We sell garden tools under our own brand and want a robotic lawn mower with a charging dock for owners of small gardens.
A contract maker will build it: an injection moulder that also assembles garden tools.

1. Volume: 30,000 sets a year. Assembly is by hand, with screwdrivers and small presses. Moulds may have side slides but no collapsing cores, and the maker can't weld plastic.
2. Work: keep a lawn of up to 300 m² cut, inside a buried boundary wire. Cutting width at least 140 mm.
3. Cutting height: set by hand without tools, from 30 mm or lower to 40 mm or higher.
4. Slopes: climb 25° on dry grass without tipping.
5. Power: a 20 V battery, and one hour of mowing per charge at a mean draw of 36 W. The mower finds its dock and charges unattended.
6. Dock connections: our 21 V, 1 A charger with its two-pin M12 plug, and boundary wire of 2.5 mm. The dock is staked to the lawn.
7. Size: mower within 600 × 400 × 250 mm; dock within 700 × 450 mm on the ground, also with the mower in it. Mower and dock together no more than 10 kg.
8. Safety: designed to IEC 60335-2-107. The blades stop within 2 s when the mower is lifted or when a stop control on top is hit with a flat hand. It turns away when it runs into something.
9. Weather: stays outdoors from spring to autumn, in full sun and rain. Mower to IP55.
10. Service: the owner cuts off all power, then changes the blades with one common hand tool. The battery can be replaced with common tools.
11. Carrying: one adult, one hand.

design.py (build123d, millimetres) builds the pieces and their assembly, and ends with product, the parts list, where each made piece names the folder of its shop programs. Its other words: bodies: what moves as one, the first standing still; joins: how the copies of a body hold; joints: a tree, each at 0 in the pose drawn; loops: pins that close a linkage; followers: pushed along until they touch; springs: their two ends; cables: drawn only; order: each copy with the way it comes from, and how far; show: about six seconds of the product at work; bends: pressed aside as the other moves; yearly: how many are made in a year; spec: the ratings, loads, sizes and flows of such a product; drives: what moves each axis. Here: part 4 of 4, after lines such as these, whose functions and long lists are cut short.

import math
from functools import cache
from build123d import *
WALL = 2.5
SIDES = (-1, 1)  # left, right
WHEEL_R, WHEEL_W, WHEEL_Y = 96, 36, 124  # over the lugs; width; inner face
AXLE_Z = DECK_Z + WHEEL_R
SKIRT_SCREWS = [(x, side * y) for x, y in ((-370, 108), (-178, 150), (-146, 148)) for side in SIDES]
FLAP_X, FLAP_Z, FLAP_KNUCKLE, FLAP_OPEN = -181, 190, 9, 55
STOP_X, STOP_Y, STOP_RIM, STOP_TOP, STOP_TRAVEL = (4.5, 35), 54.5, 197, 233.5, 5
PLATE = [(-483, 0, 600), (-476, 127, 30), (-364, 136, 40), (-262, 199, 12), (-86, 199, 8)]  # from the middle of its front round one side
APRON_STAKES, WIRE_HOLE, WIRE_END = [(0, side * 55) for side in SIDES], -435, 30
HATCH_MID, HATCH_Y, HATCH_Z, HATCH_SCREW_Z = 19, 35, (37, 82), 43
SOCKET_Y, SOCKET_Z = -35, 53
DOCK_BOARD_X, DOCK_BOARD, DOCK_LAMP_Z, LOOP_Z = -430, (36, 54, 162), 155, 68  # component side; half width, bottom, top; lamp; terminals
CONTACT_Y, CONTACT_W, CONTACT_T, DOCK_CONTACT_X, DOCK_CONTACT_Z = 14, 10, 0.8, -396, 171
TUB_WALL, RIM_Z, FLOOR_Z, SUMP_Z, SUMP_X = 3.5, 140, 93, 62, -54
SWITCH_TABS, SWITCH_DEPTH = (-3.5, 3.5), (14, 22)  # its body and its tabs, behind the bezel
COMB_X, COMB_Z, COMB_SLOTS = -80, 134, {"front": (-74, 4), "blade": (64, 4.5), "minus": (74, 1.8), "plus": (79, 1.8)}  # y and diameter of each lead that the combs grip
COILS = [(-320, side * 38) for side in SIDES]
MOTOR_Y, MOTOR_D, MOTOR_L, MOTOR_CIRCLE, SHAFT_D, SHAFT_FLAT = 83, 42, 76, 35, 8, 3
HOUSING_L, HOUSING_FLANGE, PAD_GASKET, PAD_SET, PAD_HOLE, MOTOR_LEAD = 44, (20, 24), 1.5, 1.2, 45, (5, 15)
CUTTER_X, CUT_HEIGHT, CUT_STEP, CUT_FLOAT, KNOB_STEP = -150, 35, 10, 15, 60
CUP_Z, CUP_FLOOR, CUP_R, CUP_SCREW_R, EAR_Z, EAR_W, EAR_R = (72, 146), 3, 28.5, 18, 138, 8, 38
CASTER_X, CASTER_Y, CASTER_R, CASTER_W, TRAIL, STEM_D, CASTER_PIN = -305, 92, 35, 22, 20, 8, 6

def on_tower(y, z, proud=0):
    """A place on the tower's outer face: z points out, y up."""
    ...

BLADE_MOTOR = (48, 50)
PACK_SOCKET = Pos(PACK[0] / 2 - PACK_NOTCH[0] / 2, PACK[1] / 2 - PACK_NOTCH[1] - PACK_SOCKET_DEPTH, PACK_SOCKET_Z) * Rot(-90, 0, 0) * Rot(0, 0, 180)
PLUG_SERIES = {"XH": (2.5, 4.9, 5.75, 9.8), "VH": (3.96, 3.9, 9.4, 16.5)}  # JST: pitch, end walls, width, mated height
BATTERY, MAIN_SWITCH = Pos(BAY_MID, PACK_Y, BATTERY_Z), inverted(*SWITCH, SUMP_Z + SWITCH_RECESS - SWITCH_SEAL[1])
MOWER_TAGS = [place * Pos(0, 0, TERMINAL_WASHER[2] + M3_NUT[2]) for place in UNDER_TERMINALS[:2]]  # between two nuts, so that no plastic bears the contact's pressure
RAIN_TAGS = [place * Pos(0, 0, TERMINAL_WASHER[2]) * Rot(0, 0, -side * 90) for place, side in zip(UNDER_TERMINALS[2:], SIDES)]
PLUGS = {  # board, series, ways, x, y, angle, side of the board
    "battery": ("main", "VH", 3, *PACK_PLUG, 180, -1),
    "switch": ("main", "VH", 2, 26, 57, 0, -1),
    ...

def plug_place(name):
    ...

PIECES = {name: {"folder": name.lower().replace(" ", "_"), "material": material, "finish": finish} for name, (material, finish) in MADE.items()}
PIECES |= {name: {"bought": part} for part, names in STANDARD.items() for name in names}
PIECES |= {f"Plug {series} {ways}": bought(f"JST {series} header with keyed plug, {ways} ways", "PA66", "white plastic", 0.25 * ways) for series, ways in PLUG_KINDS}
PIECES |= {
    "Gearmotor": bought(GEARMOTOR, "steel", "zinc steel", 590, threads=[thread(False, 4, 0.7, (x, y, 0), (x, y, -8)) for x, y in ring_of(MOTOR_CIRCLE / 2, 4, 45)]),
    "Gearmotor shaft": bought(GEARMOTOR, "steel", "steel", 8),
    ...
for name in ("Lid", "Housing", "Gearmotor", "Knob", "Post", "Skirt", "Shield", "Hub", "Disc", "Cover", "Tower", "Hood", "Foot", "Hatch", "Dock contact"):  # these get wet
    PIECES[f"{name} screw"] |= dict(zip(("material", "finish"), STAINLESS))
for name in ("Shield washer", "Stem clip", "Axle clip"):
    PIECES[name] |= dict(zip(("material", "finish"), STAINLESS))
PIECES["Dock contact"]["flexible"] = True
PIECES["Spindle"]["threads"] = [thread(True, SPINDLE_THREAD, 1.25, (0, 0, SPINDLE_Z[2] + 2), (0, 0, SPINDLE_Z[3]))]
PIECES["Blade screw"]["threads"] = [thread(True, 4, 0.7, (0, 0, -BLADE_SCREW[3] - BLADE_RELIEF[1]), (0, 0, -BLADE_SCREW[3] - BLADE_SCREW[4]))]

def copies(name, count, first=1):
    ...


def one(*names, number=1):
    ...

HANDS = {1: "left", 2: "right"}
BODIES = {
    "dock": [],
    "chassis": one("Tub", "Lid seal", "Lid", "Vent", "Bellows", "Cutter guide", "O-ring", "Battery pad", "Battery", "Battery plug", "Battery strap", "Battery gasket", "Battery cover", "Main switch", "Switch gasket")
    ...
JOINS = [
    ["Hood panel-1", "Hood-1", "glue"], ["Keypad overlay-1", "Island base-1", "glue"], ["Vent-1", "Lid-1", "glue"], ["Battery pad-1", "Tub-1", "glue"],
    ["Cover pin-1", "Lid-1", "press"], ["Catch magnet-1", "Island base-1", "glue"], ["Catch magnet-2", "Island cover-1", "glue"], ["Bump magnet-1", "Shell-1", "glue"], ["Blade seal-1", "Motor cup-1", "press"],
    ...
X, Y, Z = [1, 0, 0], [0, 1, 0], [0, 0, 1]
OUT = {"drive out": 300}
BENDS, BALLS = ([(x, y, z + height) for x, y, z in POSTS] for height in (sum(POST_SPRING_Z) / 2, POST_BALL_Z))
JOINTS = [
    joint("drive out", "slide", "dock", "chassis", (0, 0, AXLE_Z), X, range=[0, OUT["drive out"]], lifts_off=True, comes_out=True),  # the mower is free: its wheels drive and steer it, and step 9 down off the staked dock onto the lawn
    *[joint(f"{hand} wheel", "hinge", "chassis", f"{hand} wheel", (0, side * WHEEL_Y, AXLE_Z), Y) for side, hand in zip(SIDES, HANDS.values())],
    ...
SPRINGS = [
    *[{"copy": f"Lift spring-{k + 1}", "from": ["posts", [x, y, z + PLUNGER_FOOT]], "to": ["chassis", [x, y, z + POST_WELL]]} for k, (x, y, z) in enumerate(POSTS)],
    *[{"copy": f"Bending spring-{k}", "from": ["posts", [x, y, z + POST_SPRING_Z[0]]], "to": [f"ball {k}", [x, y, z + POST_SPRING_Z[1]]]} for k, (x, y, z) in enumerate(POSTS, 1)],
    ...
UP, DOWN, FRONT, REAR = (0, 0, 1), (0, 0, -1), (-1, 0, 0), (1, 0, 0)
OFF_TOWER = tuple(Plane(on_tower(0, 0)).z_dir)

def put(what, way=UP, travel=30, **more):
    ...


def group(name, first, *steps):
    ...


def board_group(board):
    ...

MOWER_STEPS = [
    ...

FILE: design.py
    put("Battery pad-1", DOWN, 60), group("pack", "Battery-1", put("Battery plug-1", (0, 1, 0), 50)), put("@pack", DOWN, 60), put("Battery strap-1", DOWN), put(copies("Strap screw", 2), DOWN), put("Battery gasket-1", DOWN), put("Battery cover-1", DOWN), put(copies("Cover screw", 6), DOWN),
    group("shell", "Shell-1", put(copies("Post socket", 4), DOWN, 150), put("Bump magnet-1", DOWN, 100), put("Skirt-1", DOWN), put(copies("Skirt screw", len(SKIRT_SCREWS)), DOWN, 80)), put("@shell", UP, 210),
]
ORDER = [
    group("mower", "Tub-1", *MOWER_STEPS),
    group("tower rear", "Tower rear-1", put(copies("Dock contact", 2), FRONT, 90), put(copies("Dock contact screw", 2), FRONT, 40)),
    group("hood", "Hood-1", put("Hood panel-1", REAR, 110)),
    group("tower", "Tower front-1", put("Socket-1", [-c for c in OFF_TOWER], 60), put("Socket nut-1", OFF_TOWER), board_group("dock"), put("@dock board", REAR), put(copies("Dock board screw", 4), REAR),
          put("@tower rear", REAR), put(copies("Tower screw", 4), REAR, 60), put("@hood", UP, 100), put(copies("Hood screw", 2), DOWN, 175), put("Hatch-1", OFF_TOWER), put("Hatch screw-1", FRONT)),
    {"put": ["Dock plate-1"]}, put("@tower"), put(copies("Foot screw", 4), DOWN, 50), put("@mower", REAR, 520),
]


def plug_end(name, along=0):
    """The point where a lead leaves its plug, and the way it leaves."""
    place = plug_place(name) * Pos(along, 0, PLUG_SERIES[PLUGS[name][1]][3])
    return place.position, Plane(place).z_dir


def tag_end(place):
    return (place * Pos(6.5, 0, 7.6)).position, Plane(place).z_dir


def comb(name, way):
    """A lead's straight run through its slot, toward the tail (1) or the nose (-1)."""
    return [(COMB_X + way * x, COMB_SLOTS[name][0], COMB_Z) for x in (-10, 0, 10)]


def lead(d, colour, start, way, end, body="chassis", moving=0):
    """A cable from one end to the other, each a point and the way out of it; its first points may ride on the cutter."""
    points = [Vector(p) for p in (start[0], *way, end[0])]
    headings = [Vector(start[1]), *((b - a).normalized() + (c - b).normalized() for a, b, c in zip(points, points[1:], points[2:])), -Vector(end[1])]
    rounded = lambda vector: [round(c, 2) for c in vector]
    return {"d": d, "finish": f"{colour} rubber", "through": [["cutter" if k < moving else body, rounded(p), rounded(h.normalized())] for k, (p, h) in enumerate(zip(points, headings))]}


# Electrics.
# Dock, 21 V 1 A from the mains charger: socket -> 2 A fuse -> dock contacts, and by a diode against a reversed supply -> loop driver and lamp. The boundary wire ends behind the hatch.
# Charge, 1 A: mower contacts -> "charge" plug -> MOSFET -> diode -> shunt -> main switch -> fuse -> pack. The MOSFET is off until the controller, which reads the contacts' voltage, the
#   current and the pack's thermistor, turns it on: between 0 and 45 C, and up to 20 V. The contacts also feed the converter, so a flat mower wakes in its dock. Off it they are dead.
# Pack, 18 V (20 V full) 3.5 Ah, 9 A peak: its plug, at the bay's mouth -> "battery" plug (plus, minus, thermistor) -> 10 A fuse -> "switch" plug -> main switch (16 A) -> drivers and converter.
# Logic, 3.3 V 0.3 A from the main board's converter: controller, clock, radio, accelerometer, the motors' Hall sensors, and the front, bump and keypad boards.
#   The middle key or the dock starts the converter, and the controller holds it on; idle or flat, it lets go.
# Left and right gearmotor, 0.9 A, 2 A peak: one three-phase driver each (2.5 A), whose shunt and comparator report 2 A; phases and Hall sensors share an 8-way XH plug (3 A).
# Blade motor, 2.5 A, 5 A peak: three half bridges (6 A), whose current the controller reads; phases and Hall sensors share an 8-way VH plug (10 A).
#   Whenever its drivers sleep, three diodes and a MOSFET brake it through 3.3 ohms: 3.8 A at most, and under a second.
# Stop bar: each of its two magnets has its own Hall sensor and window comparator on the keypad board, and its own wire, which is high only while the bar is up. Either one, or a broken
#   wire, clears a latch that puts all drivers to sleep. Both also go to the controller, which sets the latch again only when a key is pressed.
# Lift: a linear Hall sensor under each post, two on the front board and two on the main board. Bump: two on the bump board, by way of the front board.
# Wire: two coils, amplified on the front board. Rain: two electrodes, to an analogue input of the controller.
# On each board, plugs of one series and size have one pin-out, so a swapped lead does no harm: the front board's has 9 ways, the wheel motors' 8, the rain's 3 and the charge's 2.
# Each lead from the lid has a loop, so that it is plugged in with the lid 100 above the tub; those of the pack and the switch let the pack and the main board out.
CABLES = [
    lead(3.5, "black", ((BATTERY * PACK_SOCKET * Pos(0, 0, PLUG_SERIES["VH"][3])).position, Y), [(79, 28, 72), (63, 39, 73), (40, 39, 71), (33, 36, 82), (40, 35, 95), (60, 35, 103)], plug_end("battery")),
    *[lead(2, "red", plug_end("switch", pole), way, ((MAIN_SWITCH * Pos(0, tab, -SWITCH_DEPTH[1])).position, UP)) for pole, tab, way in (
        (-2, SWITCH_TABS[1], [(77, 61, 98), (60, 70, 94), (54, 81, 107), (66, 86, 113), (74, 86, 102)]), (2, SWITCH_TABS[0], [(81, 63, 93), (60, 74, 88), (53, 89, 106), (66, 94, 116), (75, 94, 102)]))],
    *[lead(4, "black", ((side * MOTOR_LEAD[0], side * (MOTOR_Y - MOTOR_L), AXLE_Z + MOTOR_LEAD[1]), (0, -side, 0)), way, plug_end(f"{hand} motor")) for side, hand, way in (
        (-1, "left", [(-5, 5, 127), (-4, 5, 157), (17, -14, 162)]), (1, "right", [(6, -6, 128), (9, -5, 154), (22, 10, 160)]))],  # out of the rear face, so that they follow their motors through the pads
    lead(4.5, "black", ((CUTTER_X, 0, CUP_Z[0] + CUP_FLOOR + BLADE_MOTOR[1]), UP), [(CUTTER_X, 7, 142), (CUTTER_X - 1, 23, 150), (CUTTER_X + 1, 40, 151), (-129, 66, 149), *comb("blade", 1), (5, 63, 158), (42, 62, 169)], plug_end("blade motor"), moving=4),
    lead(4, "grey", plug_end("to front"), [(42, -65, 163), (-17, -65, 145), *comb("front", -1), (-166, -39, 138), (-195, -24, 145)], plug_end("front")),
    lead(3.5, "grey", plug_end("to keypad"), [(10, -52, 161), (-30, -45, 142), (-60, -25, 120), (-71, 9, 115), (-45, 25, 128), (-42, 10, 150), (-55, 1, 172)], plug_end("keypad")),
    lead(3.5, "grey", plug_end("to bump"), [(-255, 2, 136), (-277, 8, 122), (-300, 12, 112), (-322, 0, 112), (-312, -20, 113), (-287, -18, 116)], plug_end("bump")),
    *[lead(2.5, "black", ((x, y, FLOOR_Z + TUB_WALL + 16), UP), [(x + 19, side * 37, 128), (-259, side * 25, 137)], plug_end(f"{hand} coil")) for (x, y), side, hand in zip(COILS, SIDES, HANDS.values())],
    lead(1.8, "black", tag_end(MOWER_TAGS[0]), [(-308, -12, 128), (-318, 2, 122), (-305, 20, 118), (-278, 22, 112), (-258, 34, 122), (-215, 34, 131), (-147, 52, 134), *comb("minus", 1), (-43, 62, 130), (0, 50, 146), (20, 49, 156)], plug_end("charge", 1.25)),
    lead(1.8, "red", tag_end(MOWER_TAGS[1]), [(-311, 17, 131), (-316, 27, 121), (-298, 30, 110), (-272, 36, 108), (-255, 42, 124), (-212, 42, 131), (-153, 60, 133), *comb("plus", 1), (-45, 70, 132), (0, 55, 143), (20, 46, 153)], plug_end("charge", -1.25)),
    lead(1.4, "white", tag_end(RAIN_TAGS[0]), [(47, -12, 169), (52, -35, 158), (72, -46, 155), (82, -25, 155), (60, 0, 152), (56, 24, 155), (77, 22, 160)], plug_end("rain", -2.5)),
    lead(1.4, "white", tag_end(RAIN_TAGS[1]), [(47, 7, 172), (53, -20, 164), (70, -41, 163), (80, -22, 163), (61, 3, 160), (59, 27, 161), (79, 25, 161)], plug_end("rain")),
    *[lead(1.8, colour, ((on_tower(SOCKET_Y, SOCKET_Z, -WALL) * Pos(x, 0, -12)).position, REAR), [(-427, SOCKET_Y + 4 - x, 53), (-413, -23, 60 - x)], plug_end("supply", -x / 2), "dock") for x, colour in ((-2.5, "black"), (2.5, "red"))],
    *[lead(1.8, colour, ((DOCK_CONTACT_X - CONTACT_T, side * CONTACT_Y, DOCK_CONTACT_Z - 6), FRONT), [(-408, side * 12, 158), (-412, side * 2, 141)], plug_end("contacts", -side * 1.25), "dock") for side, colour in zip(SIDES, ("black", "red"))],  # soldered to the leaves
    *[lead(2.5, "green", ((WIRE_HOLE, HATCH_MID + 2.5 * way, LOOP_Z - 4), DOWN), [(WIRE_HOLE, 7 + 2.5 * way, 46), (WIRE_HOLE + 2 * way, 0, 30), (WIRE_HOLE + 6 * way, 0, 7), (WIRE_HOLE + 18 * way, 0, 1.4)], ((x, 0, 1.4), (-way, 0, 0)), "dock") for way, x in ((-1, PLATE[0][0] + 6), (1, WIRE_END))],  # the two ends of the boundary loop, which runs on in the turf
]


def rolled(distance):
    """Wheels and casters as they stand after backing out so far."""
    return {"drive out": distance, **{f"{hand} {part}": round(math.degrees(distance / r)) for hand in HANDS.values() for part, r in (("wheel", WHEEL_R), ("caster", CASTER_R))}}


product = {
    "name": "Robotic lawn mower with charging dock",
    "yearly": 30000,
    "pieces": PIECES,
    "bodies": BODIES,
    "joins": JOINS,
    "joints": JOINTS,
    "loops": [{"between": ["shell", f"ball {k}"], "type": "ball", "at": list(BALLS[k - 1]), "axis": Y} for k in (2, 3, 4)],  # the four posts lean alike, and the shell stays level
    "followers": [{"joint": "cutter lift", "between": ["Motor cup-1", "Cam ring-1"], "toward": -1}],
    "springs": SPRINGS,
    "bends": [one("Dock contact", "Mower contact", number=k) for k in HANDS],
    "drives": [
        *[{"joint": f"{hand} wheel", "by": one("Gearmotor", "Gearmotor shaft", number=k), "rated": 2.5, "peak": 5, "speed": 240} for k, hand in HANDS.items()],
        {"joint": "disc", "by": one("Blade motor", "Blade motor shaft"), "rated": 0.14, "peak": 0.3, "speed": 18000},
    ],
    "cables": CABLES,
    "order": ORDER,
    "show": [
        {"move": {"island cover": FLAP_OPEN}, "seconds": 0.6},
        {"move": {"height knob": -KNOB_STEP}, "seconds": 0.6},
        {"move": {"island cover": 0}, "seconds": 0.5},
        {"move": rolled(OUT["drive out"]), "seconds": 1.8},
        {"move": {"left swivel": 180, "right swivel": 180, "disc": -720}, "seconds": 0.8, "steady": True},
        {"move": {**rolled(OUT["drive out"] / 2), "left swivel": 360, "right swivel": 360, "disc": -2160}, "seconds": 1.4, "steady": True},
        {"move": {"stop": -STOP_TRAVEL}, "seconds": 0.4},
    ],
    "spec": {"grams": 8700, "volts": 20, "watts": 36, "ip": 55, "run_hours": 1},
}
